We want to bid for the treatment consoles that municipal baths and public rehab clinics put out to tender. One therapist wheels the console to the couch, parks it, plugs it in, picks a program on a touch screen and treats the client with two hand-held applicators that give electrical pulses and gentle warmth. It should look like a friendly figure in a long dress, with the screen for a face. It doesn't drive itself. Count on 300 a year, in the middle of the price range.

The cabins are tight: at most 500 mm wide and 600 mm deep with everything that hangs on it, and no taller than 1.25 m, so the therapist can see over it. Two people must be able to lift it over a step, so 30 kg at most. It gets 230 V and may use 150 W. The applicators have to reach 1.8 m, and it also carries 3 kg of accessories. Loaded like that, it mustn't tip on a 10 degree slope, or when someone presses the screen with 20 N. With the base held, it has to take 60 N against the chest, 100 N on the head, and 150 N downward on whatever people push it by.

The tender asks for IEC 60601-1. The buyers' own electricians must be able to get at the electrics from the back with ordinary hand tools. Water and gel will be spilt on it. Anyone must be able to stop a treatment at once, but only staff should be able to start one.

# The design

**1. What the brief really asks: a tall thing on a small foot**

The screen belongs about 980 mm up, over a base that may be 500 mm wide. Tipping therefore governs the layout. I estimate 25 kg, with the centre of mass 350 mm high and 22 mm behind the middle. Both figures need weighing.

**2. Castor places come from the loaded slope**

A castor with 25 mm of trail can turn its wheels inward, so I count from there. The 3 kg of accessories hang 218 mm behind the middle and move the common centre to 43 mm back and 370 mm up.

- With the rear castors at 115 mm, like the front pair, the wheels stand at 90 mm: atan(47/370) = 7 degrees. That fails.
- At 140 mm they stand at 115 mm: atan(72/370) = 11 degrees. I take this.

The base plate is 8 mm steel, 395 mm across. It weighs about 7.6 kg, lies under 100 mm high, and is thick enough for M8 threads.

**3. A wider hem doesn't cure pushing, so the push rail sits low**

Unheld, the console tips when pushed back at the chest with 245 N × 93 / 605 = 38 N. A round base at the full 500 mm would add 24 mm of lever and still tip at 47 N. I keep the hem at 452 mm and want a "no pushing" sign on the back of the head, but a sign props nothing up. So all four castors must move onto arms beyond the hem, within 500 × 600 mm. With the rear pair at 215 mm, it takes 245 × 168 / 605 = 68 N at the chest to tip it back and, loaded, 275 × 147 / 1,040 = 39 N level at the screen's top edge; the other places are to be worked out, with room for feet and for the brake pedals, which must move along with their shafts.

People push by the lip of the applicator holder, 560 mm high. If the front wheels catch, it takes 245 × 112 / 560 = 49 N there to tip the console, against 28 N at screen height.

**4. Parking: one tread for two castors**

A brake on each castor could swivel out of reach under the tub. Instead, an 11 mm hexagon shaft on each side runs through the cams of the front and rear castor and locks wheels and swivels. Its pedal stands behind the hem. The castors are bought 75 mm medical twin-wheel units rated 75 kg each.

**5. A steel frame inside, covers that only cover**

A self-supporting shell would save the frame, but the console would come apart whenever someone opened it, and the mains parts would lack an earthed structure. I choose four uprights of 20 × 20 × 1.5 tube, 170 × 130 mm between centres, with rails at three heights.

The head's 100 N, taken at its very top (1,100 mm), sizes the steel:

- Head bracket, 3 mm, 60 mm wide beside its cable hole: 100 × 167.5 / 90 = 186 MPa. With a factor of 1.5 that is 279 MPa, beyond S235, so it is S355.
- Its lower pair of M5 bolts: 18,750 / 14 / 2 = 670 N each.
- Top plate, 3 mm: 327 N × 45 / 156 = 94 MPa.
- Frame foot, 4 mm, at its bolt hole: 385 N × 45 / 136 = 127 MPa.

**6. A screen that can be pressed without loading the face**

A hat-shaped steel carrier takes the display's four screws and leads the touch into the head bracket. Foam seals the display to the face. The head shell's rim slides 6 mm into the bezel, so the two formed depths needn't match.

**7. The dress: shells that leave their tools**

At 300 a year, moulds for injection of shells this large would be spread over few pieces. I use flame-retardant ABS, vacuum formed to about 3 mm. This asks for shapes that narrow away from the trim line, so the dress divides into front and rear, the flanks are separate panels, and the yoke is two identical halves.

Formed shells vary. Their ABS bosses are bonded in a jig, and the brackets have 7 mm holes for M4 screws, which gives 1.5 mm of float all round. The chest bracket sees 60 × 35 × 135 / 170 / 15.3 = 109 MPa if one boss takes the whole push.

**8. Spills, air and the client's safety**

Foam cords seal the yoke to the dress, and the louvres open downward. The loads draw 1.9 A at 24 V, or 46 W. An 80 mm fan gives 64 m³/h free. At half of that the air warms by 46 / (0.0107 × 1005) = 4 K.

Mains enters low at the back, and the patient sockets sit high and have plastic bodies. A key switch and two latching stop buttons lie in series with the relay that feeds both output boards. A therapist at the screen can't see a button on the back, so the second one sits on the chest, 640 mm up, where the skin is routed flat on both sides to 2 mm. Each output board is isolated. The decks are insulating laminate.

**9. Boards, switches and supplies open to the back**

A raised flat on the rear dress has a hatch of 152 × 352 mm under three steel panels. Their screws go through the dress into steel rails on the frame, so the holder pulls on steel. The holder is 6 mm aluminium, bent round 9 mm, and 150 N on its lip gives 150 × 94 / 1,176 = 12 MPa at the bend.

Hands land on its wings too. There, 150 N on an open end works on the 17 mm of metal at the applicator's seat: 150 × 59.5 / 162 = 55 MPa of twist and 150 × 27 / 102 = 40 MPa of bending, together √(40² + 3 × 55²) = 103 MPa of the sheet's 160. A 4 mm holder would see about 220 MPa and yield.

**Making**

- Shells: vacuum formed and routed; the dress and pods are painted.
- Frame: sawn tube and laser-cut plate, welded, powder coated, then fitted with rivet nuts.
- Brackets, rails and carrier: laser-cut and bent.
- Applicator holder: laser-cut and bent. Its lip, 26 mm high outside, is too short for the die that 6 mm sheet needs, so it is bent 15 mm too high and cut down.
- Service cover: punched, because of its louvres.
- Decks, face and neck collar: routed from sheet.
- Seam laps: printed in ABS.
- Bosses: sawn ABS rod with brass inserts.
- Bought: castors, display, supply, converter, fan, inlet, switches, sockets and applicators.

**Assembly**

1. Screw the tub to the base plate, then fit the castors, lock shafts and pins.
2. Bolt on the frame. Slide in the lower deck with the supplies, then the upper deck, then its boards.
3. Bolt on the neck post, lower the yoke over it and screw it to the top rails.
4. Fit the flanks with their pods, then the head shell, bracket and face.
5. Screw on the front dress, with its stop button, from behind and wire the button. Close with the rear dress, four M3 screws and the three panels.
6. Hang up the holder and applicators. Test earth, insulation and both stops.

For service, the panels give access to boards and to the switches on the back. The power supply and the converter lie below the hatch, so the rear dress comes off for them. So it does for the chest stop, which then comes off forward with the front dress.

**Check against the brief**

| Target | Verdict |
|---|---|
| 500 × 600 mm, 1.25 m tall | Met as modelled: 452 × 506 mm with the hanging leads, 1,100 mm; to be checked again with the wider stance, the mains lead and the accessories |
| 30 kg | 25 kg estimated, without the castors' arms; to be weighed with them. Grips for the two who lift it are missing: their places and strength are to be worked out |
| 10 degree slope, loaded | 11 degrees calculated; to be tested |
| 20 N on the screen, loaded | No margin: with the castors at their worst, it tips at 20.5 N pressed square on the screen's top edge. Missed for a level push there, which tips it at 19 N |
| 60 N at the chest | Steel holds at 109 MPa, where DC01 yields at 140 or more; the skin between bosses is to be tested |
| 100 N on the head | Bracket holds by calculation, at 186 MPa of 355, and the foot at 127 of 235; the pull on the rivet nuts in the thin post is to be tested |
| 150 N on the push rail | The holder stands it with the base held, at 12 MPa in its bend and 103 of 160 on the open ends of its wings; the pull of its two screws on the thin rails is to be tested |
| 230 V, 150 W | Met: 46 W of load on a 150 W supply |
| 1.8 m reach | Met behind the console: leads draw out to 2.2 m. Toward the front they lose 0.4 to 0.5 m on the way past the body, and the applicator's own length gives back 0.15 m: to be measured there, with longer leads if it falls short |
| 3 kg of accessories | Strength met: a fifth of the rail's load; what fits on the small shelf between the applicators is to be tested |
| Access from the back, hand tools | Met for boards, switches and supplies, with the rear dress off for the supplies and the chest stop; the display and the front dress, which holds that stop, are unscrewed from the back, but come off forward |
| Stop at once, staff-only start | Staff-only start met by the key. Either stop button, on the chest or on the back, cuts both outputs: reach to be tested there, and missed from a couch 1.8 m off. A hand-held one on a lead must join their loop for the client; a plug that can't enter an applicator's socket, its insulation and a place to hang it are to be worked out |
| Spills, IEC 60601-1 | To be tested. The inlet has a single fuse, where the standard normally asks for one in each mains pole of earthed equipment: one with two fuses must replace it |
| Middle price | Not costed |

**Weak spots**

- The slim base needs its "no pushing" sign.
- Unheld and loaded, the console tips at about 275 × 72 / 146 = 136 N on the lip's outer edge, which the wider stance must end.
- Unheld and loaded, it also tips back when the chest stop is pushed with 275 × 72 / 640 = 31 N. The wider stance would raise that to 275 × 147 / 640 = 63 N.
- Changing a castor means taking covers off, because its nut is inside.

**Open points**

Not yet in the model that follows, and each holds up its release:

- the wider stance
- the client's hand-held stop
- the grips for lifting
- the inlet with two fuses
- the "no pushing" sign

design.py (build123d, millimetres) builds the pieces and their assembly, and ends with product, the parts list, where each made piece names the folder of its shop programs. Its other words: bodies: what moves as one, the first standing still; joins: how the copies of a body hold; joints: a tree, each at 0 in the pose drawn; rolls: how it runs on the floor; cables: drawn only; order: each copy with the way it comes from, and how far; show: about six seconds of the product at work; along: threaded on before the wire is fixed; carries: the load of its use; yearly: how many are made in a year; spec: the ratings, loads, sizes and flows of such a product; drives: what moves each axis. Part 1 of 3:

FILE: design.py
"""Health service robot: a salon treatment console on four castors, with a touch screen for a face."""

import math
from functools import cache
from itertools import accumulate, cycle, pairwise

from build123d import *


# ---------------------------------------------------------------- shells
SHELL_GRADE = "ABS V0"  # flame-retardant, for a housing on mains
WALL = 3  # after vacuum forming
SEAM = 0.6  # gap between neighbouring shells
GLUE = 0.1  # bond line
TUB_Z, HEM_Z, HEM_R = 88, 180, 226
TUB_FOOT_R, TUB_BELLY, TUB_EDGE_R = 203, 2.5, 8
TUB_SCREW_R, TUB_SCREWS = 172, 6
HEM_STRIP_R, HEM_STRIP_Z, HEM_STRIP_ARC = 222, (168, 188), 359.7  # stands in a rebate of the tub and backs both hems

# A sculpted body is a list of rows: height, half width, half depth, fullness (2 is an ellipse)
CHEST_Z, CHEST_A, CHEST_B = 694, 246, 113
BELL = ((165, 226.5, 226.5, 2), (HEM_Z, HEM_R, HEM_R, 2), (191, 225, 225, 2), (201, 221.5, 221.5, 2), (222, 210, 210, 2), (255, 193, 194, 2), (300, 183, 177, 2),
        (360, 183, 158, 2), (420, 198, 143, 2), (500, 227, 131, 2), (600, 243, 121, 2),
        *((CHEST_Z + CHEST_B * math.sin(t), CHEST_A * math.cos(t), CHEST_B * math.cos(t), 2) for t in map(math.radians, (8, 24, 40, 55, 68, 78))))
HIPS = ((200, 192, 104, 2), (222, 206, 108, 2), (246, 220, 111, 2), (266, 237, 113, 2), (295, 269, 116, 2), (341, 312, 118, 2), (390, 329, 117, 2),
        (450, 332, 113, 2), (520, 322, 106, 2), (590, 300, 97, 2))
CREASE_R = 8  # blend between skirt and hips
# Trim lines of the dress: x, z
ARMHOLE = ((229, 215), (218, 246), (212, 263), (201, 295), (187, 341), (176, 386), (168, 432), (159, 512), (152, 590), (147, 650), (142, 710), (139.5, 765), (139, 815))
NECKLINE = ((95, 815), (93, 783), (87, 754), (79, 728), (66, 709), (40, 698), (0, 695))
NAPE = ((95, 815), (93, 783), (87, 754), (79, 728), (66, 711), (40, 702), (0, 701))
# Laps across the side seams, bonded in the front dress; the rear dress is screwed to them
HEM_LAP_R, HEM_LAP_Z, HEM_LAP_LEAN, SHOULDER_LAP_X = 219, 206, 27, 119
LAPS, LAP_L, LAP_SCREW_Y = {"hem": (24, 11), "shoulder": (14, 12)}, 56, 18  # width, and depth under the skin
LAP_INSERT_D, LAP_INSERT_L, LAP_SCREW_SINK = 4, 5, 0.2  # the heads lie just under the skin
CHEST_STOP_UP, CHEST_STOP_TURN, CHEST_STOP_SINK = 510, 190, 0.5  # up the skin from its foot, and round it; the skin is routed flat there on both sides
# Foam cords between yoke and dress, squeezed by a third, keep what is spilt out of the housing: from the shoulder to the middle
SEAL_D, SEAL_SIDE = 7, ((99, -1, 792), (102.5, -28.5, 787), (103.5, -58, 771.5), (96, -84, 746), (81, -97.5, 720))
NECKLINE_SEAL, NAPE_SEAL = ((65, -104, 700), (41, -109, 683), (0, -110.5, 682)), ((66.5, -103.5, 702.5), (40, -109, 694.5), (0, -110.5, 694.5))

YOKE_Z, NECK_TOP, YOKE_SEAM = 677, 890, 0.15  # both ends and the bond line between its halves
NECK_A, NECK_B, NECK_FULL, NECK_GAP = 74, 44, 3, 1
COLLAR, COLLAR_Z, COLLAR_T, COLLAR_PLAY = (71, 40.4, NECK_FULL), 880, 6, 0.2  # centres the neck on the post that carries the head
YOKE = ((664, 134, 108.5, 2.6), (678, 134, 108.5, 2.6), (692, 134, 108.5, 2.6), (708, 134, 108, 2.6), (729, 133, 105, 2.7), (755, 128, 94.5, 2.8), (774, 115, 81, 2.8), (786, 103, 71, 2.8),
        (793, 93, 65.5, 2.8), (799, 85, 61, 2.8), (808, 79, 56, 2.8), (828, 76, 49, 3), (850, NECK_A, NECK_B + 0.5, NECK_FULL),
        (876, NECK_A, NECK_B - 0.5, NECK_FULL), (903, NECK_A, NECK_B - 1, NECK_FULL))

FLANK_LEAN, POD_X, POD_Z = 5, 157.5, 594  # the flat of the side panel, and the pod's middle on it
FLANK = ((225, 221, 128, 2.4), (255, 218.5, 128, 2.6), (293, 212, 128, 3.3), (341, 199.5, 128, 4.3), (380, 184.5, 128, 5.4),
         *((z, POD_X + (POD_Z - z) * math.tan(math.radians(FLANK_LEAN)), 128, 6) for z in (418, 438, 465, 500, 560, 630, 710, 810)))
# Half of the side panel's outline, level with its flat: along it from the pod's middle, across it
SIDE_OUTLINE = ((-351, 0), (-347.5, 20.5), (-336, 40.5), (-320.5, 58.5), (-291.5, 79), (-266, 88.5), (-230, 93.5), (-184.5, 95), (-139, 93), (-99, 90), (-59, 89),
                (-3.5, 90), (51.5, 91), (96.5, 89.5), (126.5, 83.5), (151.5, 72.5), (172.5, 52), (185, 28), (189.5, 0))
SIDE_DEEP, SIDE_DRAFT, SIDE_EDGE_R = 16, 3, 5  # its return
POD = ((-6, 179, 72, 3), (12, 173, 68, 3), (22, 167, 63, 3), (27, 160, 56, 3), (30, 148, 48, 3), (31.8, 130, 38, 3), (32.6, 108, 27, 3), (33, 84, 16, 3))  # along it, across it
POD_GAP, POD_TAPE_T, POD_TAPE = 0.9, 1.5, ((176, 70), (167, 61))  # foam under the rim
POD_SCREWS = [(u, v) for u in (-105, 105) for v in (-20, 20)]

HEAD_TILT, FACE_Y, FACE_Z = 15, -56, 981
FACE_A, FACE_B, FACE_FULL, FACE_T = 131, 119, 3.3, 2
WINDOW_W, WINDOW_H, WINDOW_R = 164, 123, 3
BADGE_W, BADGE_H, BADGE_T, BADGE_Y = 84, 50, 1, 91
HEAD_SPLIT, BEZEL_EDGE_R = 36, 4.5
HEAD_DEPTH, HEAD_RIM = 130, 30  # the shell's rim slides into the bezel, so that their depths needn't match
BEZEL = ((-46, 140.5, 127, FACE_FULL), (-20, 138, 125, FACE_FULL), (6, 134.5, 122.5, FACE_FULL))
HEAD = ((20, 136.1, 123, FACE_FULL), (HEAD_RIM, 135.4, 122.2, FACE_FULL), (48, 133.5, 119.5, FACE_FULL), (64, 129.5, 114, FACE_FULL), (88, 119.5, 101, FACE_FULL),
        (110, 105, 85, 3.4), (123, 92, 73, 3.5), (128.5, 83, 65, 3.5), (HEAD_DEPTH, 75, 57, 3.5))
HEAD_SCREWS = [(x, y) for x in (-56, 56) for y in (4, 34)]
HEAD_PILOTS = [(x, 19) for x in (-30, 30)]  # the shell's own two screws: the face unit hangs on their tips

# The raised flat on the back that takes the three steel panels
PLINTH_LEAN, PLINTH_Y, PLINTH_Z = 8, 166, 490
PLINTH_ROOT, PLINTH_W, PLINTH_H, PLINTH_R, PLINTH_DRAFT, PLINTH_EDGE_R, PLINTH_ROOT_R = (85, 488), 232, 422, 28, 4, 7, 4
HATCH_W, HATCH_H, HATCH_R = 152, 352, 10
PANEL_W, PANEL_T, PANEL_R, PANEL_SCREW_X = 196, 2, 8, 86
MAINS_PANEL, SERVICE_COVER, SOCKET_PANEL = (-192, -82), (-81, 91), (92, 192)  # from, to, up the slope
PANEL_SCREWS = {MAINS_PANEL: (-177, -97), SERVICE_COVER: (-66, 5, 76), SOCKET_PANEL: (107, 177)}
FAN_AT, INLET_AT = (-28, -132), (45, -122)
EARTH_AT = {MAINS_PANEL: (45, -165), SERVICE_COVER: (-58, 40), SOCKET_PANEL: (-60, 112)}
STOP_AT, KEY_AT, SOCKETS_AT = (-45, 150), (45, 150), ((-17, 110), (17, 110))
LOUVRE_L, LOUVRE_W, LOUVRE_H, LOUVRE_PITCH, LOUVRE_COUNT, LOUVRE_Y = 64, 12, 7, (72, 17), (2, 6), -22  # they open downward
HOLDER_Z, HOLDER_T, HOLDER_BEND_R, HOLDER_LEG, HOLDER_REACH = 540, 6, 9, 38, 246
HOLDER_W, HOLDER_WING_Y, HOLDER_LIP_W, HOLDER_LIP_H = 320, 178, 160, 20  # the lip is the rail that the console is pushed by
# An applicator's cone sits in a seat, clear of the switches, the louvres and the mains plug; it is lifted out of it and drawn back through the slot
APPLICATOR_X, APPLICATOR_Y, HOLDER_HOLE, HOLDER_SLOT, APPLICATOR_SINK, APPLICATOR_LEAN = 122, 218, 46, 33, 5, 35

# ---------------------------------------------------------------- frame
BASE_D, BASE_T = 395, 8  # thick enough for M8 threads; with the light frame above, it keeps the mass low
BASE_Z = TUB_Z + WALL
FOOT_L, FOOT_W, FOOT_T, FOOT_Y, FOOT_BOLT = 206, 60, 4, 76, (40, 86)
TUBE, TUBE_WALL, TUBE_R = 20, 1.5, 2.5
FRAME_X, FRAME_Y, FRAME_TOP = 85, 65, 671
FRAME_FOOT = BASE_Z + BASE_T + FOOT_T
RAIL_TOPS, DECK_RAIL_Y, VENT_HOLE = (200, 440, FRAME_TOP), (45, FRAME_Y), 3  # the lower cross rails stand further in, under open air
DECK_SCREW_X, TOP_BOLT_X, DRIVER_HOLE = 58, 40, 11
CLIP_Z = {"feed": (285, 355), "display": (530, 570), "mains": (285,)}
SHEET, BEND_R = 2, 2
BRACKET_H, BRACKET_LAP, SLOT_L, SLOT_W = 30, 9, 9, 5
TAB_W, TAB_L, TAB_HOLE = 5.4, 3, 6  # a front bracket butts on its uprights, with a tab in each
FLOAT_HOLE, PANEL_HOLE = 7, 5.5  # room round an M4 screw for the scatter of bonded bosses, and of the rails
# Shell brackets: height, how far the web stands from the middle
FRONT_BRACKETS, FRONT_BOSS_X = {"chest": (605, 100), "waist": (385, 123), "hem": (240, 167)}, 50
SIDE_BRACKETS, SIDE_BOSS_Y = {"arm": (640, 137), "hip": (330, 170)}, 32
RAIL_HALF, RAIL_FLANGE, RAIL_ROOT, RAIL_WINDOWS, RAIL_WINDOW_D = 188, 22, (365, 590), ((116, 420), (112, 490), (108, 560)), 44
RAIL_BOLT_Z, FRAME_EARTH_Z = (380, 575), 385
TOP_W, TOP_D, TOP_T, TOP_R = 104, 150, 3, 6
POST_W, POST_D, POST_WALL, POST_R, POST_L = 50, 40, 2, 4, 251
POST_SCREWS = [(x, POST_L - below) for x in (-16, 16) for below in (28, 14)]
HEAD_BRACKET_W, HEAD_BRACKET_T, HEAD_BRACKET_R, HEAD_BRACKET_FOOT, HEAD_SHELF = 80, 3, 6, 889, 934
HEAD_PLATE_W, HEAD_PLATE_SPAN = 128, (-5, 44)  # the bracket's wide end, on the inside of the head's back
CARRIER_T, CARRIER_X, CARRIER_SPAN, CARRIER_EAR_H = SHEET, 68, (-8, 46), 104
GROMMET_HOLE, HEAD_GROMMET_Y = 20, 3
DECK_W, DECK_T, DECK_R, LOWER_DECK, UPPER_DECK = 144, 3, 6, (-135, 120), (-106, 124)

# Bonded bosses of ABS rod: length on the axis, slant of the glued end, its turn about the axis.
# They are bonded in a jig that nests the shell and holds each by its insert. An insert is drawn at the size of its hole: its knurl stands out and melts in
BOSS_D, INSERT_D, INSERT_L, BOSS_BORE = 18, 5, 6, 8
BOSSES = {"chest": (14.9, 6.5, -153), "waist": (19.2, 18, -134), "hem": (23.5, 29, -118), "arm": (13.3, 5, -90), "hip": (29.4, 16, -95), "pod": (29.1, 2.5, -117), "display": (11.8, 0, 0)}
BLOCK_L, BLOCK_W, BLOCK_H, BLOCK_Z, BLOCK_SCREW_X = 40, 29.1, 45, 651, 11

# ---------------------------------------------------------------- bought units
CASTOR_X, CASTOR_TRAIL, CASTOR_COLLAR = 118, 25, 8
# The console is moved by the holder's lip. So slim a base asks for the sign "no pushing" of IEC 60601-1 on the back of the head
CASTOR_Y = {-1: -115, 1: 140}  # the rear pair stands further out: loaded, it holds on a slope of 11 degrees
WHEEL_D, HUB_D, WHEEL_IN, WHEEL_OUT, CAP_OUT, AXLE_D = 75, 62, 11, 25, 31, 8
CASTOR_BODY_D, CASTOR_BODY_W = 70, 21
CASTORS = {"front left": (-1, -1, -90), "front right": (1, -1, -90), "rear left": (-1, 1, -90), "rear right": (1, 1, 0)}  # side, end, heading of the trail
# Central locking: a hexagon shaft on each side turns a cam in the stems of the front and the rear castor, which locks their wheels and swivels
STEM_D, STEM_FLATS, STEM_L, STEM_FLANGE, STEM_HEAD_D, STEM_HEAD_T, STEM_NUT = 22, 19, 17, 26, 20, 12, (27, 6)  # M22 x 1.5
CAM_D, CAM_LOBE, LOCK_AF, LOCK_PLAY, LOCK_Z, LOCK_SPAN, LOCK_PORT = 15, (17, 4), 11, 0.2, 121, (-128, 246), 20
PIN_D, PIN_L, PIN_WALL, PIN_Y = 3, 20, 0.6, 8  # ISO 8752, on both sides of the rear stem
PEDAL_Y, PEDAL_W, PEDAL_SPAN, PEDAL_TOP, PEDAL_HEEL, PEDAL_TOE, PEDAL_SWING = 222, 44, (-12, 68), 16, 28, 12, 30  # trodden to lock, lifted to release
SCREEN_W, SCREEN_H, SCREEN_Z, DISPLAY_BACK, DISPLAY_EAR_T = 184, 141, 4.7, 17, 1  # 8 inch module
DISPLAY_SCREWS = [(x, y) for x in (-108, 108) for y in (-42, 42)]
DISPLAY_PLUG, GASKET_T, BEZEL_OPENING = (0, 15, -30), 4, (190, 147, 10)  # the foam is squeezed by a third
SUPPLY_L, SUPPLY_W, SUPPLY_H, SUPPLY_STEP, SUPPLY_PITCH, SUPPLY_Y = 159, 97, 30, 17, 9.5, 28
SUPPLY_HOLES, SUPPLY_SCREW_IN = [(x, y) for x in (-58.5, 58.5) for y in (-38.5, 38.5)], 2  # a screw may enter no deeper
CONVERTER_L, CONVERTER_W, CONVERTER_H, CONVERTER_EAR, CONVERTER_Y = 64, 42, 22, 39, -106
FAN_S, FAN_T, FAN_PITCH, FAN_BORE, FAN_HUB = 80, 25, 71.5, 76.4, 35  # standard 80 mm fan
FILTER_S, FILTER_T, FILTER_WALL, FILTER_BEAD_Z = 83, 5, 1.6, 1.8
INLET_CUT, INLET_SCREW_X, INLET_T, INLET_DEEP, ROCKER_Y = (27.5, 47.5), 20, 3, 24, 14  # IEC 60320 C14
BOOT_L, BOOT_WALL, BOOT_MOUTH, TIE_W, TIE_T, TIE_Z = 58, 1, 16, 3.6, 1.2, -12  # over the inlet's tabs, held by a cable tie
INLET_BODY = (INLET_CUT[0] - 0.4, INLET_CUT[1] - 0.4, 2.3)
SWITCH_HOLE = 22.3  # IEC 60947 22 mm units
APPLICATOR_L, APPLICATOR_HEAD_D, APPLICATOR_HEAD_H = 125, 52, 26
ELECTRODE_D, ELECTRODE_RING, ELECTRODE_T = 24, (34, 48), 4  # the two poles
LEAD_D, COIL_R, COIL_PITCH, COIL_AT, COIL_TURN_Z, COIL_END_Z = 4, 12, 6, (88, 266, 512), 270, 368  # hangs in a U, and draws out to 2.2 m
CLIP_D, CLIP_T, CLIP_REACH = 5, 1.2, 10

# Emergency stop, IEC 60947 22 mm
STOP_D = 22  # threaded body in the hole
STOP_COLLAR = 29.5  # collar diameter
STOP_COLLAR_H = 11  # collar height
STOP_HEAD = 40  # mushroom head diameter
STOP_HEAD_H = 19  # head height
STOP_RISE = 39  # head's top above the panel, without a key
STOP_TRAVEL = 5  # travel to the latch
STOP_KEY_D = 0  # lock barrel in the head, 0 for twist release
STOP_PANEL = 2  # panel thickness that it is drawn for
STOP_MAX_PANEL = 5  # thickest panel
STOP_NUT = 29  # fixing ring diameter
STOP_NUT_H = 6  # fixing ring height
STOP_DEEP = 47  # depth behind the panel's front, without solder tabs
STOP_BLOCK_W = 10  # width of one contact block
STOP_BLOCK_L = 38  # length of the contact blocks
STOP_BLOCKS = 1  # contact blocks side by side
STOP_SCREW = 5.5  # head of a terminal screw, turned from behind (0: solder tabs)
STOP_TERM_W = 0  # solder tab's width (0: screw terminals)
STOP_TERM_T = 0  # solder tab's thickness
STOP_TERM_L = 0  # solder tab's length

# Key switch, IEC 60947 22 mm
KEY_BEZEL = 30  # bezel diameter
KEY_RIM = 9  # bezel height above the panel
KEY_FACE = 19  # diameter of the turning part in the bezel
KEY_TALL = 42  # highest point above the panel
KEY_DRAWN = 45  # pointer as drawn, left of upright
KEY_PANEL = 2  # panel thickness that the nut is drawn for
KEY_BLOCKS = 1  # contact blocks, side by side
KEY_DEPTH = 45  # depth behind the panel's front, without wires

# Medical push-pull connector of plastic, size 1P. The socket's contacts are sleeves, sunk out of a finger's reach, and over 12 mm of creepage from any metal
SOCKET_D, SOCKET_FLATS, SOCKET_DEEP, SOCKET_FLANGE, SOCKET_FLANGE_T, SOCKET_NUT = 14, 12.5, 19, 18.5, 4, (17, 2.5)  # M14 x 1
SOCKET_BORE, SOCKET_FLOOR, SOCKET_CORE_D, SOCKET_CORE_TOP, SOCKET_CUP = 9.8, -11, 7, -4, 3
CONTACTS, CONTACT_CIRCLE, CONTACT_D, CONTACT_PIN = 6, 4.4, 1.4, 0.9
PLUG_D, PLUG_GRIP, PLUG_L = 14, 20, 36  # from the panel's face
LATCH_W, LATCH_T, LATCH_R, LATCH_TIP, LATCH_BARB = 3, 0.7, 5.6, -7, 0.4

# Standoff
STANDOFF_M = 3  # thread, major diameter
STANDOFF_L = 10  # length
STANDOFF_AF = 5.5  # width across flats
STANDOFF_DEPTH = 5.0  # thread depth from each end; half of L where it runs right through

# Boards: size, hole pattern, plugs (x, y, turn)
BOARD_T = 1.6
CONTROL_BOARD, CONTROL_HOLES, CONTROL_Y = (136, 90), (126, 80), -52
CONTROL_PLUGS = {"24 V": (59, -26, 90), "12 V": (60, -6, 90), "fan": (60, 10, 90), "display": (-60, -22, 90), "stop": (-60, 0, 90),
                 "feed 1": (-44, 37, 0), "link 1": (-24, 38, 0), "feed 2": (28, 37, 0), "link 2": (48, 38, 0)}
OUTPUT_BOARD, OUTPUT_HOLES, OUTPUT_X, OUTPUT_Y = (64, 110), (54, 100), 36, 62
OUTPUT_PLUGS = {"feed": (-10, -47, 0), "link": (12, -48, 0), "patient": (0, 48, 0)}

# Fasteners: head, flange or flats across; height; key size or overall height
PAN = {3: (5.6, 2.4), 4: (8, 3.1)}
FLANGED = {4: (10, 4.6, 7), 5: (11.8, 5.4, 8), 6: (14.2, 6.6, 10), 8: (18, 8.1, 13)}
SUNK = {3: (6.72, 1.86, 2), 4: (8.96, 2.48, 2.5)}
LOCK_NUT = {3: (5.5, 2.4, 4), 4: (7, 3.2, 5)}
WASHER_D, WASHER_T = 9, 0.8
CAPTIVE_WASHER = {8: 12, 10: 12, 12: WASHER_D, 16: WASHER_D, 40: WASHER_D}  # by the length of the M4 screw
CLEAR = {3: 3.4, 4: 4.5, 5: 5.5, 6: 6.6, 8: 9}
CLINCH_HOLE, STUD_L, STUD_FLANGE, RING_T = 5.4, 10, (5.5, 1), 0.8
# Blind rivet nuts with flat heads: hole; height of the head; its diameter, length, threaded length, bore of the neck
RIVET_HOLE, RIVET_RISE = {4: 6, 5: 7, 6: 9}, {4: 1, 5: 1, 6: 1.5}
RIVET_NUT = {4: (9, 11, 4.5, 4.7), 5: (10, 13, 5.5, 5.6), 6: (13, 15.5, 6.5, 7.2)}

UP, DOWN = (Align.CENTER, Align.CENTER, Align.MIN), (Align.CENTER, Align.CENTER, Align.MAX)
SIDES = (-1, 1)


def cos(degrees):
    return math.cos(math.radians(degrees))


def sin(degrees):
    return math.sin(math.radians(degrees))


# ---------------------------------------------------------------- frames of reference
FLIP, ABOUT = Rot(180, 0, 0), Rot(0, 0, 180)
BOTH_SIDES = (Location(), ABOUT)
FACE = Plane((0, FACE_Y, FACE_Z), (1, 0, 0), (0, -cos(HEAD_TILT), sin(HEAD_TILT))).location  # z out of the screen
HEAD_BACK = FACE * Rot(0, 180, 0)
PLINTH = Plane((0, -PLINTH_Y, PLINTH_Z), (1, 0, 0), (0, -cos(PLINTH_LEAN), sin(PLINTH_LEAN)))  # on the rear dress, which is drawn facing forward
REAR = ABOUT * PLINTH.location  # z out of the back, y up its slope
PANEL_FACE = REAR * Pos(0, 0, PANEL_T)
POD_SEAT = Plane((POD_X, 0, POD_Z), (-sin(FLANK_LEAN), 0, cos(FLANK_LEAN)), (cos(FLANK_LEAN), 0, sin(FLANK_LEAN))).location


def spot(frame, *point):
    """A point of a frame, in the product."""
    return (frame * Pos(*point)).position


def way(frame, *direction):
    return spot(frame, *direction) - frame.position


def grid(width, depth):
    return [(x * width / 2, y * depth / 2) for x in SIDES for y in SIDES]


# ---------------------------------------------------------------- sculpted bodies
def rim_point(a, b, fullness, turn):
    reach = (abs(math.sin(turn)) ** fullness + abs(math.cos(turn)) ** fullness) ** (-1 / fullness)
    return Vector(-a * reach * math.sin(turn), b * reach * math.cos(turn))


def closed_curve(points):
    return Wire([Edge.make_spline(points, periodic=True, parameters=list(range(len(points) + 1)))])


def squircle(a, b, fullness, points=40):
    """A face between an ellipse and a rectangle."""
    return Face(closed_curve([rim_point(a, b, fullness, math.tau * k / points) for k in range(points)]))


def skin_of(rows):
    """How far up the skin each row lies, and the skin's point at such a distance and turn."""
    run = [0, *accumulate(math.dist(a[:3], b[:3]) for a, b in pairwise(rows))]
    guides = [Edge.make_spline([Vector(s, row[k]) for s, row in zip(run, rows)], parameters=run).geom_adaptor() for k in range(4)]

    def skin(s, turn):
        z, a, b, fullness = (guide.Value(s).Y() for guide in guides)
        return rim_point(a, b, fullness, turn) + Vector(0, 0, z)

    return run, skin


@cache
def body(rows, inset=0, rings=36, points=40, grading=1):
    """A smooth solid along z through rows, with its skin moved in by inset. A grading over 1 sets the rings closer at its foot."""
    run, skin = skin_of(rows)

    def inside(s, turn):
        out = (skin(s, turn + 0.001) - skin(s, turn - 0.001)).cross(skin(s + 0.1, turn) - skin(s - 0.1, turn))
        return skin(s, turn) - out.normalized() * inset

    sections = [[inside(run[-1] * i ** grading / (rings - 1) ** grading, math.tau * k / points) for k in range(points)] for i in range(rings)]
    for end in (0, -1):
        level = sum(p.Z for p in sections[end]) / points
        sections[end] = [Vector(p.X, p.Y, level) for p in sections[end]]
    return Solid.make_loft([closed_curve(section) for section in sections])


def bell(inset):
    return body(BELL, inset, rings=44, grading=1.3)


def mirrored(half):
    return [*half, *((-x, z) for x, z in half[-2::-1])]


def dress_outline(more=0):
    """The dress seen from the front, between its armholes."""
    with BuildSketch() as outline:
        with BuildLine():
            right = Spline(*[(x + more, z) for x, z in ARMHOLE])
            left = Spline(*[(-x - more, z) for x, z in ARMHOLE])
            Line(right @ 1, left @ 1)
            Polyline(right @ 0, ((right @ 0).X, HEM_Z - more / 4), ((left @ 0).X, HEM_Z - more / 4), left @ 0)
        make_face()
    return outline.face()


def dress_limit(more, behind):
    return Solid.extrude(Plane.XZ.offset(-behind) * dress_outline(more), (0, -2 * HEM_R, 0))


def figure(inset, limit):
    """Bell and hips as one body within limit, blended along their two creases."""
    whole = (bell(inset).fuse(body(HIPS, inset)) & limit).solid()
    creases = [edge for edge in whole.edges() if edge.length > 250 and 110 < abs(edge.center().X) < 150 and -125 < edge.center().Y < -85 and edge.center().Z < 420]
    return whole.fillet(CREASE_R + inset, creases)


@cache
def half_figure(inset):
    return figure(inset, dress_limit(6 + inset, 8 + inset))


def plinth(inset):
    with BuildPart() as boss:
        with BuildSketch(Plane.XZ.offset(PLINTH_ROOT[0])):
            with Locations((0, PLINTH_ROOT[1])):
                RectangleRounded(PLINTH_W - 2 * inset, PLINTH_H - 2 * inset, PLINTH_R - inset)
        extrude(amount=130, taper=PLINTH_DRAFT)
        split(bisect_by=PLINTH.offset(-inset), keep=Keep.BOTTOM)
        fillet(boss.faces().filter_by(PLINTH).sort_by(Axis.Y)[0].edges(), PLINTH_EDGE_R - inset)
    return boss.part


def with_plinth(half, inset):
    raised = plinth(inset)
    whole = half.fuse(raised)
    return whole.fillet(PLINTH_ROOT_R + inset, new_edges(half, raised, combined=whole).filter_by(GeomType.BSPLINE))


def neck_cut(line):
    with BuildPart() as cut:
        with BuildSketch(Plane.XZ):
            with BuildLine():
                curve = Spline(*mirrored(line))
                Line(curve @ 0, curve @ 1)
            make_face()
        extrude(amount=HEM_R, both=True)
    return cut.part


TUB_FLANK = SagittaArc((HEM_R, HEM_Z), (TUB_FOOT_R, TUB_Z), TUB_BELLY)


def tub_body(inset, top):
    """The tub's flank is one arc, carried on past the rim to the height top."""
    with BuildPart() as solid:
        with BuildSketch(Plane.XZ) as half:
            with Locations(TUB_FLANK.arc_center):
                Circle(TUB_FLANK.radius - inset)
            with Locations((0, TUB_Z + inset)):
                Rectangle(2 * HEM_R, top - TUB_Z - inset, align=Align.MIN, mode=Mode.INTERSECT)
            fillet(half.vertices().group_by(Axis.Y)[0].sort_by(Axis.X)[-1], TUB_EDGE_R - inset)
        revolve()
    return solid.part


def bezel_body(inset):
    with BuildPart() as solid:
        add(body(BEZEL, inset, 5, 48))
        split(bisect_by=Plane.XY.offset(-FACE_T - inset), keep=Keep.BOTTOM)
        fillet(solid.faces().filter_by(Plane.XY).sort_by(Axis.Z)[-1].edges(), BEZEL_EDGE_R - inset)
    return solid.part


def side_body(inset, deep):
    """The flank within the side panel's outline, which flares toward the robot's middle."""
    line = Edge.make_spline([*map(Vector, SIDE_OUTLINE), *(Vector(u, -v) for u, v in SIDE_OUTLINE[-2:0:-1])], periodic=True)

    def rim(z):
        shift = (z * sin(SIDE_DRAFT) + inset) / cos(SIDE_DRAFT)
        return closed_curve([line @ (k / 96) + (line % (k / 96)).cross(Vector(0, 0, shift)) + Vector(0, 0, z) for k in range(96)])

    return (Solid.make_loft([rim(-deep), rim(50)], ruled=True) & POD_SEAT.inverse() * body(FLANK, inset, points=64)).solid()


def brows(shape):
    """The edges between the flank and its return, the shortest first."""
    return shape.edges().filter_by(lambda edge: edge.length > 500 and abs((edge @ 0).Z - (edge @ 0.5).Z) > 1).sort_by(SortBy.LENGTH)


def neck_hole():
    return squircle(NECK_A + NECK_GAP, NECK_B + NECK_GAP + 0.5, NECK_FULL)


def lap_seat(kind, y=0):
    """On the skin of the dress, so far behind its right seam; z points out."""
    if kind == "hem":
        return Rot(0, 0, math.degrees(math.asin(y / HEM_LAP_R))) * Pos(HEM_LAP_R, 0, HEM_LAP_Z) * Rot(0, 90 - HEM_LAP_LEAN, 0)
    z, slope = math.sqrt(CHEST_B ** 2 * (1 - (SHOULDER_LAP_X / CHEST_A) ** 2) - y ** 2), SHOULDER_LAP_X * (CHEST_B / CHEST_A) ** 2
    return Plane((SHOULDER_LAP_X, y, CHEST_Z + z), (z, 0, -slope), (slope, y, z)).location


def chest_seat():
    """The flat for the stop button on the front dress; x points up the skin, z out."""
    _, skin = skin_of(BELL)
    s, turn = CHEST_STOP_UP, math.radians(CHEST_STOP_TURN)
    up = skin(s + 0.1, turn) - skin(s - 0.1, turn)
    out = (skin(s, turn + 0.001) - skin(s, turn - 0.001)).cross(up)
    return Plane(skin(s, turn), up.normalized(), out.normalized()).location * Pos(0, 0, -CHEST_STOP_SINK)


def lock_port(side):
    """Where a lock shaft leaves the tub; z points out."""
    lean = math.degrees(math.asin((TUB_FLANK.arc_center.Y - LOCK_Z) / TUB_FLANK.radius))
    radius = TUB_FLANK.arc_center.X + (TUB_FLANK.radius - WALL / 2) * cos(lean)
    return Rot(0, 0, -side * math.degrees(math.asin(CASTOR_X / radius))) * Pos(0, radius, LOCK_Z) * Rot(-90 - lean, 0, 0) * Pos(0, 0, WALL / 2)


def two_flats(diameter, across_flats):
    with BuildSketch() as section:
        Circle(diameter / 2)
        Rectangle(diameter, across_flats, mode=Mode.INTERSECT)
    return section.sketch


# ---------------------------------------------------------------- hole patterns that two pieces share
SEAM_SCREWS = [flank * lap_seat(kind, side * LAP_SCREW_Y) for kind in LAPS for flank, side in zip(BOTH_SIDES, (1, -1))]
CASTOR_HOLES = [(side * CASTOR_X, CASTOR_Y[end]) for side, end, _ in CASTORS.values()]
FOOT_HOLES = grid(2 * FOOT_BOLT[0], 2 * FOOT_BOLT[1])
TUB_HOLES = [(TUB_SCREW_R * cos(a), TUB_SCREW_R * sin(a)) for a in range(0, 360, 360 // TUB_SCREWS)]
TUB_CLEAR_D = 28  # round the castors' flanges and under the frame's bolts
LOWER_DECK_HOLES, UPPER_DECK_HOLES = (grid(2 * DECK_SCREW_X, 2 * y) for y in DECK_RAIL_Y)
TOP_HOLES = grid(2 * TOP_BOLT_X, 2 * FRAME_Y)
BASE_THREADS = {8: FOOT_HOLES, 4: TUB_HOLES}
BLOCK_HOLES = [(side * BLOCK_SCREW_X, FRAME_TOP - TUBE / 2 - BLOCK_Z) for side in SIDES]
PANEL_HOLES = [(side * PANEL_SCREW_X, y) for row in PANEL_SCREWS.values() for y in row for side in SIDES]
HOLDER_HOLES = [(side * PANEL_SCREW_X, PANEL_SCREWS[SERVICE_COVER][-1]) for side in SIDES]  # it shares the service cover's upper screws
FAN_HOLES = [(FAN_AT[0] + x, FAN_AT[1] + y) for x, y in grid(FAN_PITCH, FAN_PITCH)]
INLET_HOLES = [(INLET_AT[0] + side * INLET_SCREW_X, INLET_AT[1]) for side in SIDES]
SUPPLY_DECK_HOLES = [(-y, SUPPLY_Y + x) for x, y in SUPPLY_HOLES]
CONVERTER_HOLES = [(side * CONVERTER_EAR, CONVERTER_Y) for side in SIDES]
STANDOFF_HOLES = [(x, CONTROL_Y + y) for x, y in grid(*CONTROL_HOLES)] + [(side * OUTPUT_X + x, OUTPUT_Y + y) for side in SIDES for x, y in grid(*OUTPUT_HOLES)]


# ---------------------------------------------------------------- formed shells
def make_front_dress():
    with BuildPart() as dress:
        add(half_figure(0))
        add(half_figure(WALL), mode=Mode.SUBTRACT)
        add(dress_limit(0, -SEAM / 2), mode=Mode.INTERSECT)
        add(neck_cut(NECKLINE), mode=Mode.SUBTRACT)
        with Locations(CHEST_STOP_PLACE):
            Hole(SWITCH_HOLE / 2, 2 * WALL)
            Cylinder(STOP_COLLAR / 2 + 0.5, WALL, align=UP, mode=Mode.SUBTRACT)
        with Locations(CHEST_STOP_PLACE * Pos(0, 0, -STOP_PANEL)):
            Cylinder(STOP_NUT / 2 + 0.5, WALL, align=DOWN, mode=Mode.SUBTRACT)
    return dress.part


def make_rear_dress():
    with BuildPart() as dress:
        add(with_plinth(half_figure(0), 0))
        add(with_plinth(half_figure(WALL), WALL), mode=Mode.SUBTRACT)
        add(dress_limit(0, -SEAM / 2), mode=Mode.INTERSECT)
        add(neck_cut(NAPE), mode=Mode.SUBTRACT)
        with BuildSketch(PLINTH):
            RectangleRounded(HATCH_W, HATCH_H, HATCH_R)
            with Locations(*PANEL_HOLES):
                Circle(PANEL_HOLE / 2)
        extrude(amount=2 * WALL, both=True, mode=Mode.SUBTRACT)
        with Locations(*[ABOUT * place * Pos(0, 0, -LAP_SCREW_SINK) for place in SEAM_SCREWS]):
            Hole(CLEAR[3] / 2, 2 * WALL)
            Cylinder(SUNK[3][0] / 2 + 0.1, WALL, align=UP, mode=Mode.SUBTRACT)
            Cone(1.5, SUNK[3][0] / 2, SUNK[3][1], align=DOWN, mode=Mode.SUBTRACT)
    return dress.part


def make_side_panel():
    with BuildPart() as panel:
        add(side_body(0, SIDE_DEEP))
        add(side_body(WALL, SIDE_DEEP + WALL), mode=Mode.SUBTRACT)
        with Locations(*[(u, v, 1) for u, v in POD_SCREWS]):
            Hole(FLOAT_HOLE / 2, 2 * WALL)
        fillet(brows(panel)[0], SIDE_EDGE_R - WALL)
        fillet(brows(panel)[-1], SIDE_EDGE_R)
    return panel.part


def make_pod():
    with BuildPart() as pod:
        add(body(POD))
        add(body(POD, WALL), mode=Mode.SUBTRACT)
        split(bisect_by=Plane.XY.offset(POD_GAP))
    return pod.part


def make_yoke_half():
    with BuildPart() as yoke:
        add(body(YOKE))
        add(body(YOKE, WALL), mode=Mode.SUBTRACT)
        with Locations((0, -YOKE_SEAM / 2, YOKE_Z)):
            Box(2 * HEM_R, HEM_R, NECK_TOP - YOKE_Z, align=(Align.CENTER, Align.MAX, Align.MIN), mode=Mode.INTERSECT)
    return yoke.part


def make_head_shell():
    with BuildPart() as shell:
        add(body(HEAD))
        add(body(HEAD, WALL), mode=Mode.SUBTRACT)
        split(bisect_by=Plane.XY.offset(HEAD_RIM))
        with BuildSketch(Plane(HEAD_BACK.inverse() * Pos(0, 0, NECK_TOP + 10))):
            add(neck_hole())
        extrude(amount=-80, mode=Mode.SUBTRACT)
        with Locations(*[(x, y, HEAD_DEPTH) for x, y in HEAD_SCREWS + HEAD_PILOTS]):
            Hole(CLEAR[4] / 2, 2 * WALL)
    return shell.part


def make_head_bezel():
    with BuildPart() as bezel:
        add(bezel_body(0))
        add(bezel_body(WALL), mode=Mode.SUBTRACT)
        split(bisect_by=Plane.XY.offset(-HEAD_SPLIT))
        with BuildSketch():
            RectangleRounded(*BEZEL_OPENING)
        extrude(amount=-FACE_T - 2 * WALL, mode=Mode.SUBTRACT)
    return bezel.part


def make_base_tub():
    with BuildPart() as tub:
        add(tub_body(0, HEM_Z - SEAM))
        add(tub_body(WALL, HEM_Z), mode=Mode.SUBTRACT)
        with Locations(Plane.XY.offset(BASE_Z)):
            with Locations(*CASTOR_HOLES, *FOOT_HOLES):
                Hole(TUB_CLEAR_D / 2, 2 * WALL)
            with Locations(*TUB_HOLES):
                Hole(SLOT_W / 2, 2 * WALL)
        with Locations(*map(lock_port, SIDES)):
            Hole(LOCK_PORT / 2, 2 * WALL)
        with Locations((0, 0, HEM_STRIP_Z[0])):
            Cylinder(HEM_STRIP_R + GLUE, HEM_Z, align=UP, mode=Mode.SUBTRACT)
    return tub.part


# ---------------------------------------------------------------- seams
def make_hem_strip():
    foot, top = HEM_STRIP_Z
    with BuildPart() as strip:
        with BuildSketch(Plane.XZ):
            with Locations((HEM_STRIP_R - WALL, foot)):
                Rectangle(WALL, top - foot, align=Align.MIN)
        revolve(revolution_arc=HEM_STRIP_ARC)
    return strip.part


def lap(kind):
    """Flat behind, and shaped to the dress in front. It fits either side: the hole that takes no insert keys the glue."""
    (width, depth), to_lap = LAPS[kind], lap_seat(kind).inverse()
    with BuildPart() as strap:
        Box(width, LAP_L, depth, align=DOWN)
        add(to_lap * bell(WALL + GLUE), mode=Mode.INTERSECT)
        with Locations(*[to_lap * lap_seat(kind, side * LAP_SCREW_Y) for side in SIDES]):
            Hole(LAP_INSERT_D / 2, 2 * depth)
    return strap.part


def make_hem_lap():
    return lap("hem")


def make_shoulder_lap():
    return lap("shoulder")


def seal(middle_part):
    half = SEAL_SIDE + middle_part
    with BuildPart() as cord:
        with BuildLine() as middle:
            Spline(*half, *[(-x, y, z) for x, y, z in half[-2::-1]])
        with BuildSketch(Plane(half[0], z_dir=middle.wire() % 0)):
            Circle(SEAL_D / 2)
        sweep(path=middle.wire())
    return cord.part


def make_neckline_seal():
    return seal(NECKLINE_SEAL)


def make_nape_seal():
    return seal(NAPE_SEAL)


def make_neck_collar():
    with BuildPart() as collar:
        with BuildSketch():
            add(squircle(*COLLAR))
            RectangleRounded(POST_W + 2 * COLLAR_PLAY, POST_D + 2 * COLLAR_PLAY, POST_R, mode=Mode.SUBTRACT)
            with Locations(*[(x, 0.5 - POST_D / 2) for x, _ in POST_SCREWS[::2]]):
                SlotOverall(RIVET_NUT[5][0] + 3, 5, mode=Mode.SUBTRACT)  # the rivet nuts' heads pass here
        extrude(amount=COLLAR_T)
    return collar.part


# ---------------------------------------------------------------- flat plastics and foams
def make_face_panel():
    with BuildPart() as panel:
        with BuildSketch():
            add(squircle(FACE_A, FACE_B, FACE_FULL))
            RectangleRounded(WINDOW_W, WINDOW_H, WINDOW_R, mode=Mode.SUBTRACT)
        extrude(amount=-FACE_T)
    return panel.part


def make_badge():
    with BuildPart() as badge:
        with BuildSketch():
            Ellipse(BADGE_W / 2, BADGE_H / 2)
        extrude(amount=BADGE_T)
    return badge.part


def make_display_gasket():
    with BuildPart() as gasket:
        with BuildSketch():
            RectangleRounded(SCREEN_W, SCREEN_H, WINDOW_R)
            RectangleRounded(WINDOW_W + 3, WINDOW_H + 3, WINDOW_R, mode=Mode.SUBTRACT)
        extrude(amount=GASKET_T)
    return gasket.part


def make_pod_tape():
    with BuildPart() as tape:
        with BuildSketch():
            add(squircle(*POD_TAPE[0], POD[0][3]))
            add(squircle(*POD_TAPE[1], POD[0][3]), mode=Mode.SUBTRACT)
        extrude(amount=POD_TAPE_T)
    return tape.part


def make_air_filter():
    with BuildPart() as pad:
        Cylinder(FAN_BORE / 2, FILTER_T, align=UP)
    return pad.part


def deck(span, holes):
    with BuildPart() as plate:
        with BuildSketch():
            with Locations((0, sum(span) / 2)):
                RectangleRounded(DECK_W, span[1] - span[0], DECK_R)
            for size, places in holes.items():
                with Locations(*places):
                    Circle(CLEAR[size] / 2, mode=Mode.SUBTRACT)
        extrude(amount=DECK_T)
    return plate.part


def make_lower_deck():
    return deck(LOWER_DECK, {4: LOWER_DECK_HOLES + CONVERTER_HOLES, 3: SUPPLY_DECK_HOLES})


def make_upper_deck():
    return deck(UPPER_DECK, {4: UPPER_DECK_HOLES, 3: STANDOFF_HOLES})


def board(size, holes):
    with BuildPart() as laminate:
        with BuildSketch():
            RectangleRounded(*size, 2)
            with Locations(*grid(*holes)):
                Circle(1.6, mode=Mode.SUBTRACT)
        extrude(amount=BOARD_T)
    return laminate.part


def make_control_board():
    return board(CONTROL_BOARD, CONTROL_HOLES)


def make_output_board():
    return board(OUTPUT_BOARD, OUTPUT_HOLES)


# ---------------------------------------------------------------- bosses
def boss(kind):
    length, slant, _ = BOSSES[kind]
    with BuildPart() as rod:
        Cylinder(BOSS_D / 2, length + BOSS_D, align=UP)
        split(bisect_by=Plane((0, 0, length), z_dir=(-sin(slant), 0, cos(slant))), keep=Keep.BOTTOM)
        Cylinder(INSERT_D / 2, BOSS_BORE, align=UP, mode=Mode.SUBTRACT)
    return rod.part


def make_chest_boss():
    return boss("chest")


def make_waist_boss():
    return boss("waist")


def make_hem_boss():
    return boss("hem")


def make_arm_boss():
    return boss("arm")


def make_hip_boss():
    return boss("hip")


def make_pod_boss():
    return boss("pod")


def make_display_boss():
    return boss("display")


def make_yoke_block():
    """Bonded in the yoke. It reaches down beside a top rail, and is screwed to that from outside."""
    with BuildPart() as block:
        Box(BLOCK_L, BLOCK_H, BLOCK_W, align=(Align.CENTER, Align.MIN, Align.MIN))
        with Locations(*[(x, y, BLOCK_W) for x, y in BLOCK_HOLES]):
            Hole(PANEL_HOLE / 2)
    return block.part


# ---------------------------------------------------------------- frame
def make_base_plate():
    with BuildPart() as plate:
        with BuildSketch():
            Circle(BASE_D / 2)
            with Locations(*CASTOR_HOLES):
                add(two_flats(STEM_D + 0.3, STEM_FLATS + 0.3), mode=Mode.SUBTRACT)  # lines the cams up with the lock shafts
            for size, places in BASE_THREADS.items():
                with Locations(*places):
                    Circle(size / 2, mode=Mode.SUBTRACT)
        extrude(amount=BASE_T)
    return plate.part


def make_frame_foot():
    with BuildPart() as foot:
        with BuildSketch():
            with Locations((0, FOOT_Y)):
                RectangleRounded(FOOT_L, FOOT_W, 6)
            with Locations(*[hole for hole in FOOT_HOLES if hole[1] > 0]):
                Circle(CLEAR[8] / 2, mode=Mode.SUBTRACT)
        extrude(amount=FOOT_T)
    return foot.part


def tube(plane, length, width=TUBE, depth=TUBE, wall=TUBE_WALL, radius=TUBE_R):
    with BuildPart() as length_of_tube:
        with BuildSketch(plane):
            RectangleRounded(width, depth, radius)
            RectangleRounded(width - 2 * wall, depth - 2 * wall, radius - wall, mode=Mode.SUBTRACT)
        extrude(amount=length)
    return length_of_tube.part


UPRIGHT_L, CROSS_RAIL_L, SIDE_RAIL_L = FRAME_TOP - FRAME_FOOT, 2 * FRAME_X - TUBE, 2 * FRAME_Y - TUBE
# What is screwed to a tube bears on the heads of its rivet nuts
LOWER_DECK_Z, UPPER_DECK_Z = (top + RIVET_RISE[4] for top in RAIL_TOPS[:2])
POST_Z, POST_FRONT = FRAME_TOP + RIVET_RISE[6] + TOP_T, -POST_D / 2 - RIVET_RISE[5]
FRAME_SIDE, FRAME_END = FRAME_X + TUBE / 2, FRAME_Y + TUBE / 2
RAIL_X = FRAME_SIDE + RIVET_RISE[5]
# A tube's holes: the face, the place along the tube, the diameter. Those that a copy doesn't use vent it in welding.
FRONT, BACK, LEFT, RIGHT, BELOW, ABOVE = (0, -1, 0), (0, 1, 0), (-1, 0, 0), (1, 0, 0), (0, 0, -1), (0, 0, 1)
SIDE_BRACKET_Z = [height for height, _ in SIDE_BRACKETS.values()]
UPRIGHT_HOLES = [*((FRONT, z, TAB_HOLE) for z, _ in FRONT_BRACKETS.values()), *((FRONT, z, RIVET_HOLE[4]) for z in (*SIDE_BRACKET_Z, *CLIP_Z["display"])),
                 *((RIGHT, z, RIVET_HOLE[4]) for z in CLIP_Z["feed"])]
REAR_UPRIGHT_HOLES = [*((BACK, z, RIVET_HOLE[4]) for z in (*SIDE_BRACKET_Z, *CLIP_Z["mains"])), *((face, z, RIVET_HOLE[5]) for face in (LEFT, RIGHT) for z in RAIL_BOLT_Z)]
CROSS_RAIL_HOLES = [(ABOVE, side * DECK_SCREW_X, RIVET_HOLE[4]) for side in SIDES]
TOP_RAIL_HOLES = [(face, side * x, d) for face, x, d in ((ABOVE, TOP_BOLT_X, RIVET_HOLE[6]), (FRONT, BLOCK_SCREW_X, RIVET_HOLE[4]),
                                                         (ABOVE, DECK_SCREW_X, DRIVER_HOLE), (BELOW, DECK_SCREW_X, DRIVER_HOLE)) for side in SIDES]


def on_upright(face, z):
    return Plane(Vector(face) * TUBE / 2 + (0, 0, z - FRAME_FOOT), z_dir=face)


def on_rail(face, x):
    return Plane(Vector(face) * TUBE / 2 + (x, 0, 0), z_dir=face)


def drilled_tube(blank, seat, holes):
    with BuildPart() as member:
        add(blank)
        for face, place, d in holes:
            with Locations(seat(face, place)):
                Hole(d / 2, 2 * TUBE_WALL)
    return member.part


def make_upright():
    return drilled_tube(tube(Plane.XY, UPRIGHT_L), on_upright, UPRIGHT_HOLES)


def make_rear_upright():
    return drilled_tube(tube(Plane.XY, UPRIGHT_L), on_upright, REAR_UPRIGHT_HOLES)


def make_cross_rail():
    return drilled_tube(tube(Plane.YZ.offset(-CROSS_RAIL_L / 2), CROSS_RAIL_L), on_rail, CROSS_RAIL_HOLES)


def make_top_rail():
    return drilled_tube(tube(Plane.YZ.offset(-CROSS_RAIL_L / 2), CROSS_RAIL_L), on_rail, TOP_RAIL_HOLES)


def make_side_rail():
    with BuildPart() as rail:
        add(tube(Plane.YZ.offset(-SIDE_RAIL_L / 2), SIDE_RAIL_L))
        with Locations((0, 0, -TUBE / 2)):
            Hole(VENT_HOLE / 2, 2 * TUBE_WALL)  # vents it in welding
    return rail.part


def make_top_plate():
    with BuildPart() as plate:
        with BuildSketch():
            RectangleRounded(TOP_W, TOP_D, TOP_R)
            for d, places in ((CLEAR[6], TOP_HOLES), (GROMMET_HOLE, [(0, 0)])):
                with Locations(*places):
                    Circle(d / 2, mode=Mode.SUBTRACT)
        extrude(amount=TOP_T)
    return plate.part


def make_neck_post():
    with BuildPart() as post:
        add(tube(Plane.XY, POST_L, POST_W, POST_D, POST_WALL, POST_R))
        with Locations(*[Location((x, -POST_D / 2, z), (90, 0, 0)) for x, z in POST_SCREWS]):
            Hole(RIVET_HOLE[5] / 2, 2 * POST_WALL)
    return post.part


def folded(plane, corners, width, thickness=SHEET, radius=BEND_R):
    """A strip bent along the corners of its middle line, which lie in plane."""
    with BuildPart() as strip:
        with BuildLine(plane) as middle:
            FilletPolyline(*corners, radius=radius + thickness / 2)
        start, heading = (plane.from_local_coords(corner) for corner in corners[:2])
        with BuildSketch(Plane(start, plane.z_dir, heading - start)):
            Rectangle(width, thickness)
        sweep(path=middle.wire())
    return strip.part


def shell_bracket(leg_x, root, web, boss_at):
    """A U on two uprights. Its web looks along -y and has a wide hole for each boss."""
    y = -web + SHEET / 2
    with BuildPart() as bracket:
        add(folded(Plane.XY, [(-leg_x, -root), (-leg_x, y), (leg_x, y), (leg_x, -root)], BRACKET_H))
        with BuildSketch(Plane.XZ.offset(web)):
            with GridLocations(2 * boss_at, 0, 2, 1):
                Circle(FLOAT_HOLE / 2)
        extrude(amount=-SHEET, mode=Mode.SUBTRACT)
    return bracket.part


def front_bracket(kind):
    with BuildPart() as bracket:
        add(shell_bracket(FRAME_X, FRAME_END, FRONT_BRACKETS[kind][1], FRONT_BOSS_X))
        with Locations(*[(side * FRAME_X, -FRAME_END) for side in SIDES]):
            Box(SHEET, TAB_L, TAB_W, align=(Align.CENTER, Align.MIN, Align.CENTER))
    return bracket.part


def side_bracket(kind):
    """Screwed to its side panel on the bench, and then to the uprights from the front and the back. The slots set the panel's seam."""
    with BuildPart() as bracket:
        add(shell_bracket(FRAME_END + RIVET_RISE[4] + SHEET / 2, FRAME_X - BRACKET_LAP, SIDE_BRACKETS[kind][1], SIDE_BOSS_Y))
        with BuildSketch(Plane.YZ):
            with Locations((-FRAME_X, 0)):
                SlotOverall(SLOT_L, SLOT_W)
        extrude(amount=HEM_R, both=True, mode=Mode.SUBTRACT)
    return bracket.part


def make_chest_bracket():
    return front_bracket("chest")


def make_waist_bracket():
    return front_bracket("waist")


def make_hem_bracket():
    return front_bracket("hem")


def make_arm_bracket():
    return side_bracket("arm")


def make_hip_bracket():
    return side_bracket("hip")

def make_right_rear_rail():
    """A web that is bolted to the rear upright, with a flange that lies behind the plinth. A panel on both flanges is the gauge while the bolts are tightened."""
    inner = -WALL - SHEET / 2
    ends = [spot(REAR, 0, end * RAIL_HALF, z) for end, z in ((-1, -14), (-1, 0), (1, 0), (1, -14))]
    root = FRAME_Y - BRACKET_LAP
    with BuildPart() as rail:
        section = Plane(REAR.position, way(REAR, 1, 0, 0), way(REAR, 0, -1, 0))
        add(folded(section, [(-RAIL_X - SHEET / 2, -HEM_R), (-RAIL_X - SHEET / 2, inner), (RAIL_FLANGE - RAIL_X - SHEET, inner)], 3 * RAIL_HALF))
        with BuildSketch(Plane.YZ):
            Polygon((root, RAIL_ROOT[0]), *[(p.Y, p.Z) for p in ends], (root, RAIL_ROOT[1]), align=None)
            with Locations(*RAIL_WINDOWS):
                Circle(RAIL_WINDOW_D / 2, mode=Mode.SUBTRACT)
            with Locations(*[(FRAME_Y, z) for z in RAIL_BOLT_Z]):
                Circle(CLEAR[6] / 2, mode=Mode.SUBTRACT)
        extrude(amount=HEM_R, mode=Mode.INTERSECT)
        with Locations(*[REAR * Pos(x, y, -WALL) for x, y in PANEL_HOLES if x < 0]):
            Hole(CLINCH_HOLE / 2, 2 * SHEET)
        with Locations(*[REAR * Pos(-FRAME_X, (z - PLINTH_Z - inner * sin(PLINTH_LEAN)) / cos(PLINTH_LEAN), -WALL) for z in SIDE_BRACKET_Z]):
            Hole(DRIVER_HOLE / 2, 2 * SHEET)  # the side brackets' screws pass here
    return rail.part


def make_left_rear_rail():
    with BuildPart() as rail:
        add(mirror(make_right_rear_rail(), Plane.YZ, mode=Mode.PRIVATE))
    return rail.part


HEAD_FLOOR = HEAD_DEPTH - WALL  # inside of the head's flat back


def make_head_bracket():
    """Screwed to the post's front, over its top, and up the inside of the head's back."""
    low, high = HEAD_PLATE_SPAN
    top = spot(HEAD_BACK, 0, high, HEAD_FLOOR - HEAD_BRACKET_T / 2)
    leg, shelf = POST_FRONT - HEAD_BRACKET_T / 2, HEAD_SHELF - HEAD_BRACKET_T / 2
    knee = top.Y - (top.Z - shelf) * sin(HEAD_TILT) / cos(HEAD_TILT)
    with BuildPart() as bracket:
        add(folded(Plane.YZ, [(leg, HEAD_BRACKET_FOOT), (leg, shelf), (knee, shelf), (top.Y, top.Z)], HEAD_BRACKET_W, HEAD_BRACKET_T, HEAD_BRACKET_R))
        with BuildSketch(Plane(HEAD_BACK).offset(HEAD_FLOOR)):
            with Locations((0, (low + high) / 2)):
                RectangleRounded(HEAD_PLATE_W, high - low, 8)
        extrude(amount=-HEAD_BRACKET_T)
        with Locations((0, HEAD_GROMMET_Y, HEAD_SHELF)):
            Hole(GROMMET_HOLE / 2, 2 * HEAD_BRACKET_T)
        with Locations(*[Location((x, leg, POST_Z + z), (90, 0, 0)) for x, z in POST_SCREWS]):
            Hole(CLEAR[5] / 2, HEAD_BRACKET_T)
        for d, places in ((CLEAR[4], HEAD_SCREWS), (4, HEAD_PILOTS)):
            with Locations(*[HEAD_BACK * Pos(x, y, HEAD_FLOOR) for x, y in places]):
                Hole(d / 2, 2 * HEAD_BRACKET_T)
    return bracket.part


CARRIER_FRONT, CARRIER_BACK = DISPLAY_BACK + DISPLAY_EAR_T, HEAD_FLOOR - HEAD_BRACKET_T


def make_display_carrier():
    """A hat section: its brims lie on the display, its crown on the head bracket."""
    brim, crown, x, tip = -CARRIER_FRONT - CARRIER_T / 2, -CARRIER_BACK + CARRIER_T / 2, CARRIER_X - CARRIER_T / 2, DISPLAY_SCREWS[-1][0] + 9
    with BuildPart() as carrier:
        add(folded(Plane.XZ, [(-tip, brim), (-x, brim), (-x, crown), (x, crown), (x, brim), (tip, brim)], CARRIER_EAR_H, CARRIER_T))
        with BuildSketch(Plane.YZ):
            ear, (low, high) = CARRIER_EAR_H / 2, CARRIER_SPAN
            Polygon((-ear - 1, 0), (-ear - 1, brim - 8), (-ear, brim - 8), (low, brim - 40), (low, crown - 5), (high, crown - 5), (high, brim - 40),
                    (ear, brim - 8), (ear + 1, brim - 8), (ear + 1, 0), align=None)
        extrude(amount=HEM_R, both=True, mode=Mode.INTERSECT)
        with Locations(*[(x, y, brim) for x, y in DISPLAY_SCREWS]):
            Hole(CLEAR[4] / 2, CARRIER_T)
        with Locations(*[(x, y, crown) for x, y in HEAD_SCREWS]):
            Hole(CLINCH_HOLE / 2, CARRIER_T)
        with Locations(*[(x, y, crown) for x, y in HEAD_PILOTS]):
            Hole(CLEAR[4] / 2, CARRIER_T)
    return carrier.part


# ---------------------------------------------------------------- rear panels
def panel_blank(span):
    with BuildSketch() as blank:
        with Locations((0, sum(span) / 2)):
            RectangleRounded(PANEL_W, span[1] - span[0], PANEL_R)
        with Locations(*[(side * PANEL_SCREW_X, y) for y in PANEL_SCREWS[span] for side in SIDES]):
            Circle(PANEL_HOLE / 2, mode=Mode.SUBTRACT)
    return blank.sketch


def make_mains_panel():
    with BuildPart() as panel:
        with BuildSketch():
            add(panel_blank(MAINS_PANEL))
            for y in range(-28, 29, 8):  # grille behind the filter
                with Locations((FAN_AT[0], FAN_AT[1] + y)):
                    SlotOverall(round(2 * math.sqrt((FAN_BORE / 2 - 2) ** 2 - y ** 2)), 6, mode=Mode.SUBTRACT)
            with Locations(INLET_AT):
                RectangleRounded(*INLET_CUT, 1.5, mode=Mode.SUBTRACT)
            for d, places in ((CLEAR[4], FAN_HOLES), (CLEAR[3], INLET_HOLES)):
                with Locations(*places):
                    Circle(d / 2, mode=Mode.SUBTRACT)
        extrude(amount=PANEL_T)
    return panel.part


def louvre():
    """The room under a hood that is cut along its lower edge."""
    with BuildPart() as hood:
        with BuildSketch(Plane.YZ):
            Polygon((-LOUVRE_W / 2, 0), (LOUVRE_W / 2, 0), (-LOUVRE_W / 2, LOUVRE_H), align=None)
        extrude(amount=LOUVRE_L / 2, both=True)
        with BuildSketch(Plane.XZ):
            Trapezoid(LOUVRE_L, LOUVRE_H, 45, align=(Align.CENTER, Align.MIN))
        extrude(amount=LOUVRE_W, both=True, mode=Mode.INTERSECT)
    return hood.part


def make_service_cover():
    with BuildPart() as cover:
        extrude(panel_blank(SERVICE_COVER), amount=PANEL_T)
        for z, mode in ((PANEL_T, Mode.ADD), (0, Mode.SUBTRACT)):
            with Locations((0, LOUVRE_Y, z)):
                with GridLocations(*LOUVRE_PITCH, *LOUVRE_COUNT):
                    add(louvre(), mode=mode)
    return cover.part


def make_socket_panel():
    with BuildPart() as panel:
        with BuildSketch():
            add(panel_blank(SOCKET_PANEL))
            with Locations(STOP_AT, KEY_AT):
                Circle(SWITCH_HOLE / 2, mode=Mode.SUBTRACT)
            with Locations((KEY_AT[0], KEY_AT[1] + SWITCH_HOLE / 2)):
                Rectangle(3.2, 3.6, mode=Mode.SUBTRACT)  # notch that keeps the key switch from turning
            with Locations(*SOCKETS_AT):
                add(two_flats(SOCKET_D + 0.2, SOCKET_FLATS + 0.2), rotation=90, mode=Mode.SUBTRACT)
        extrude(amount=PANEL_T)
    return panel.part
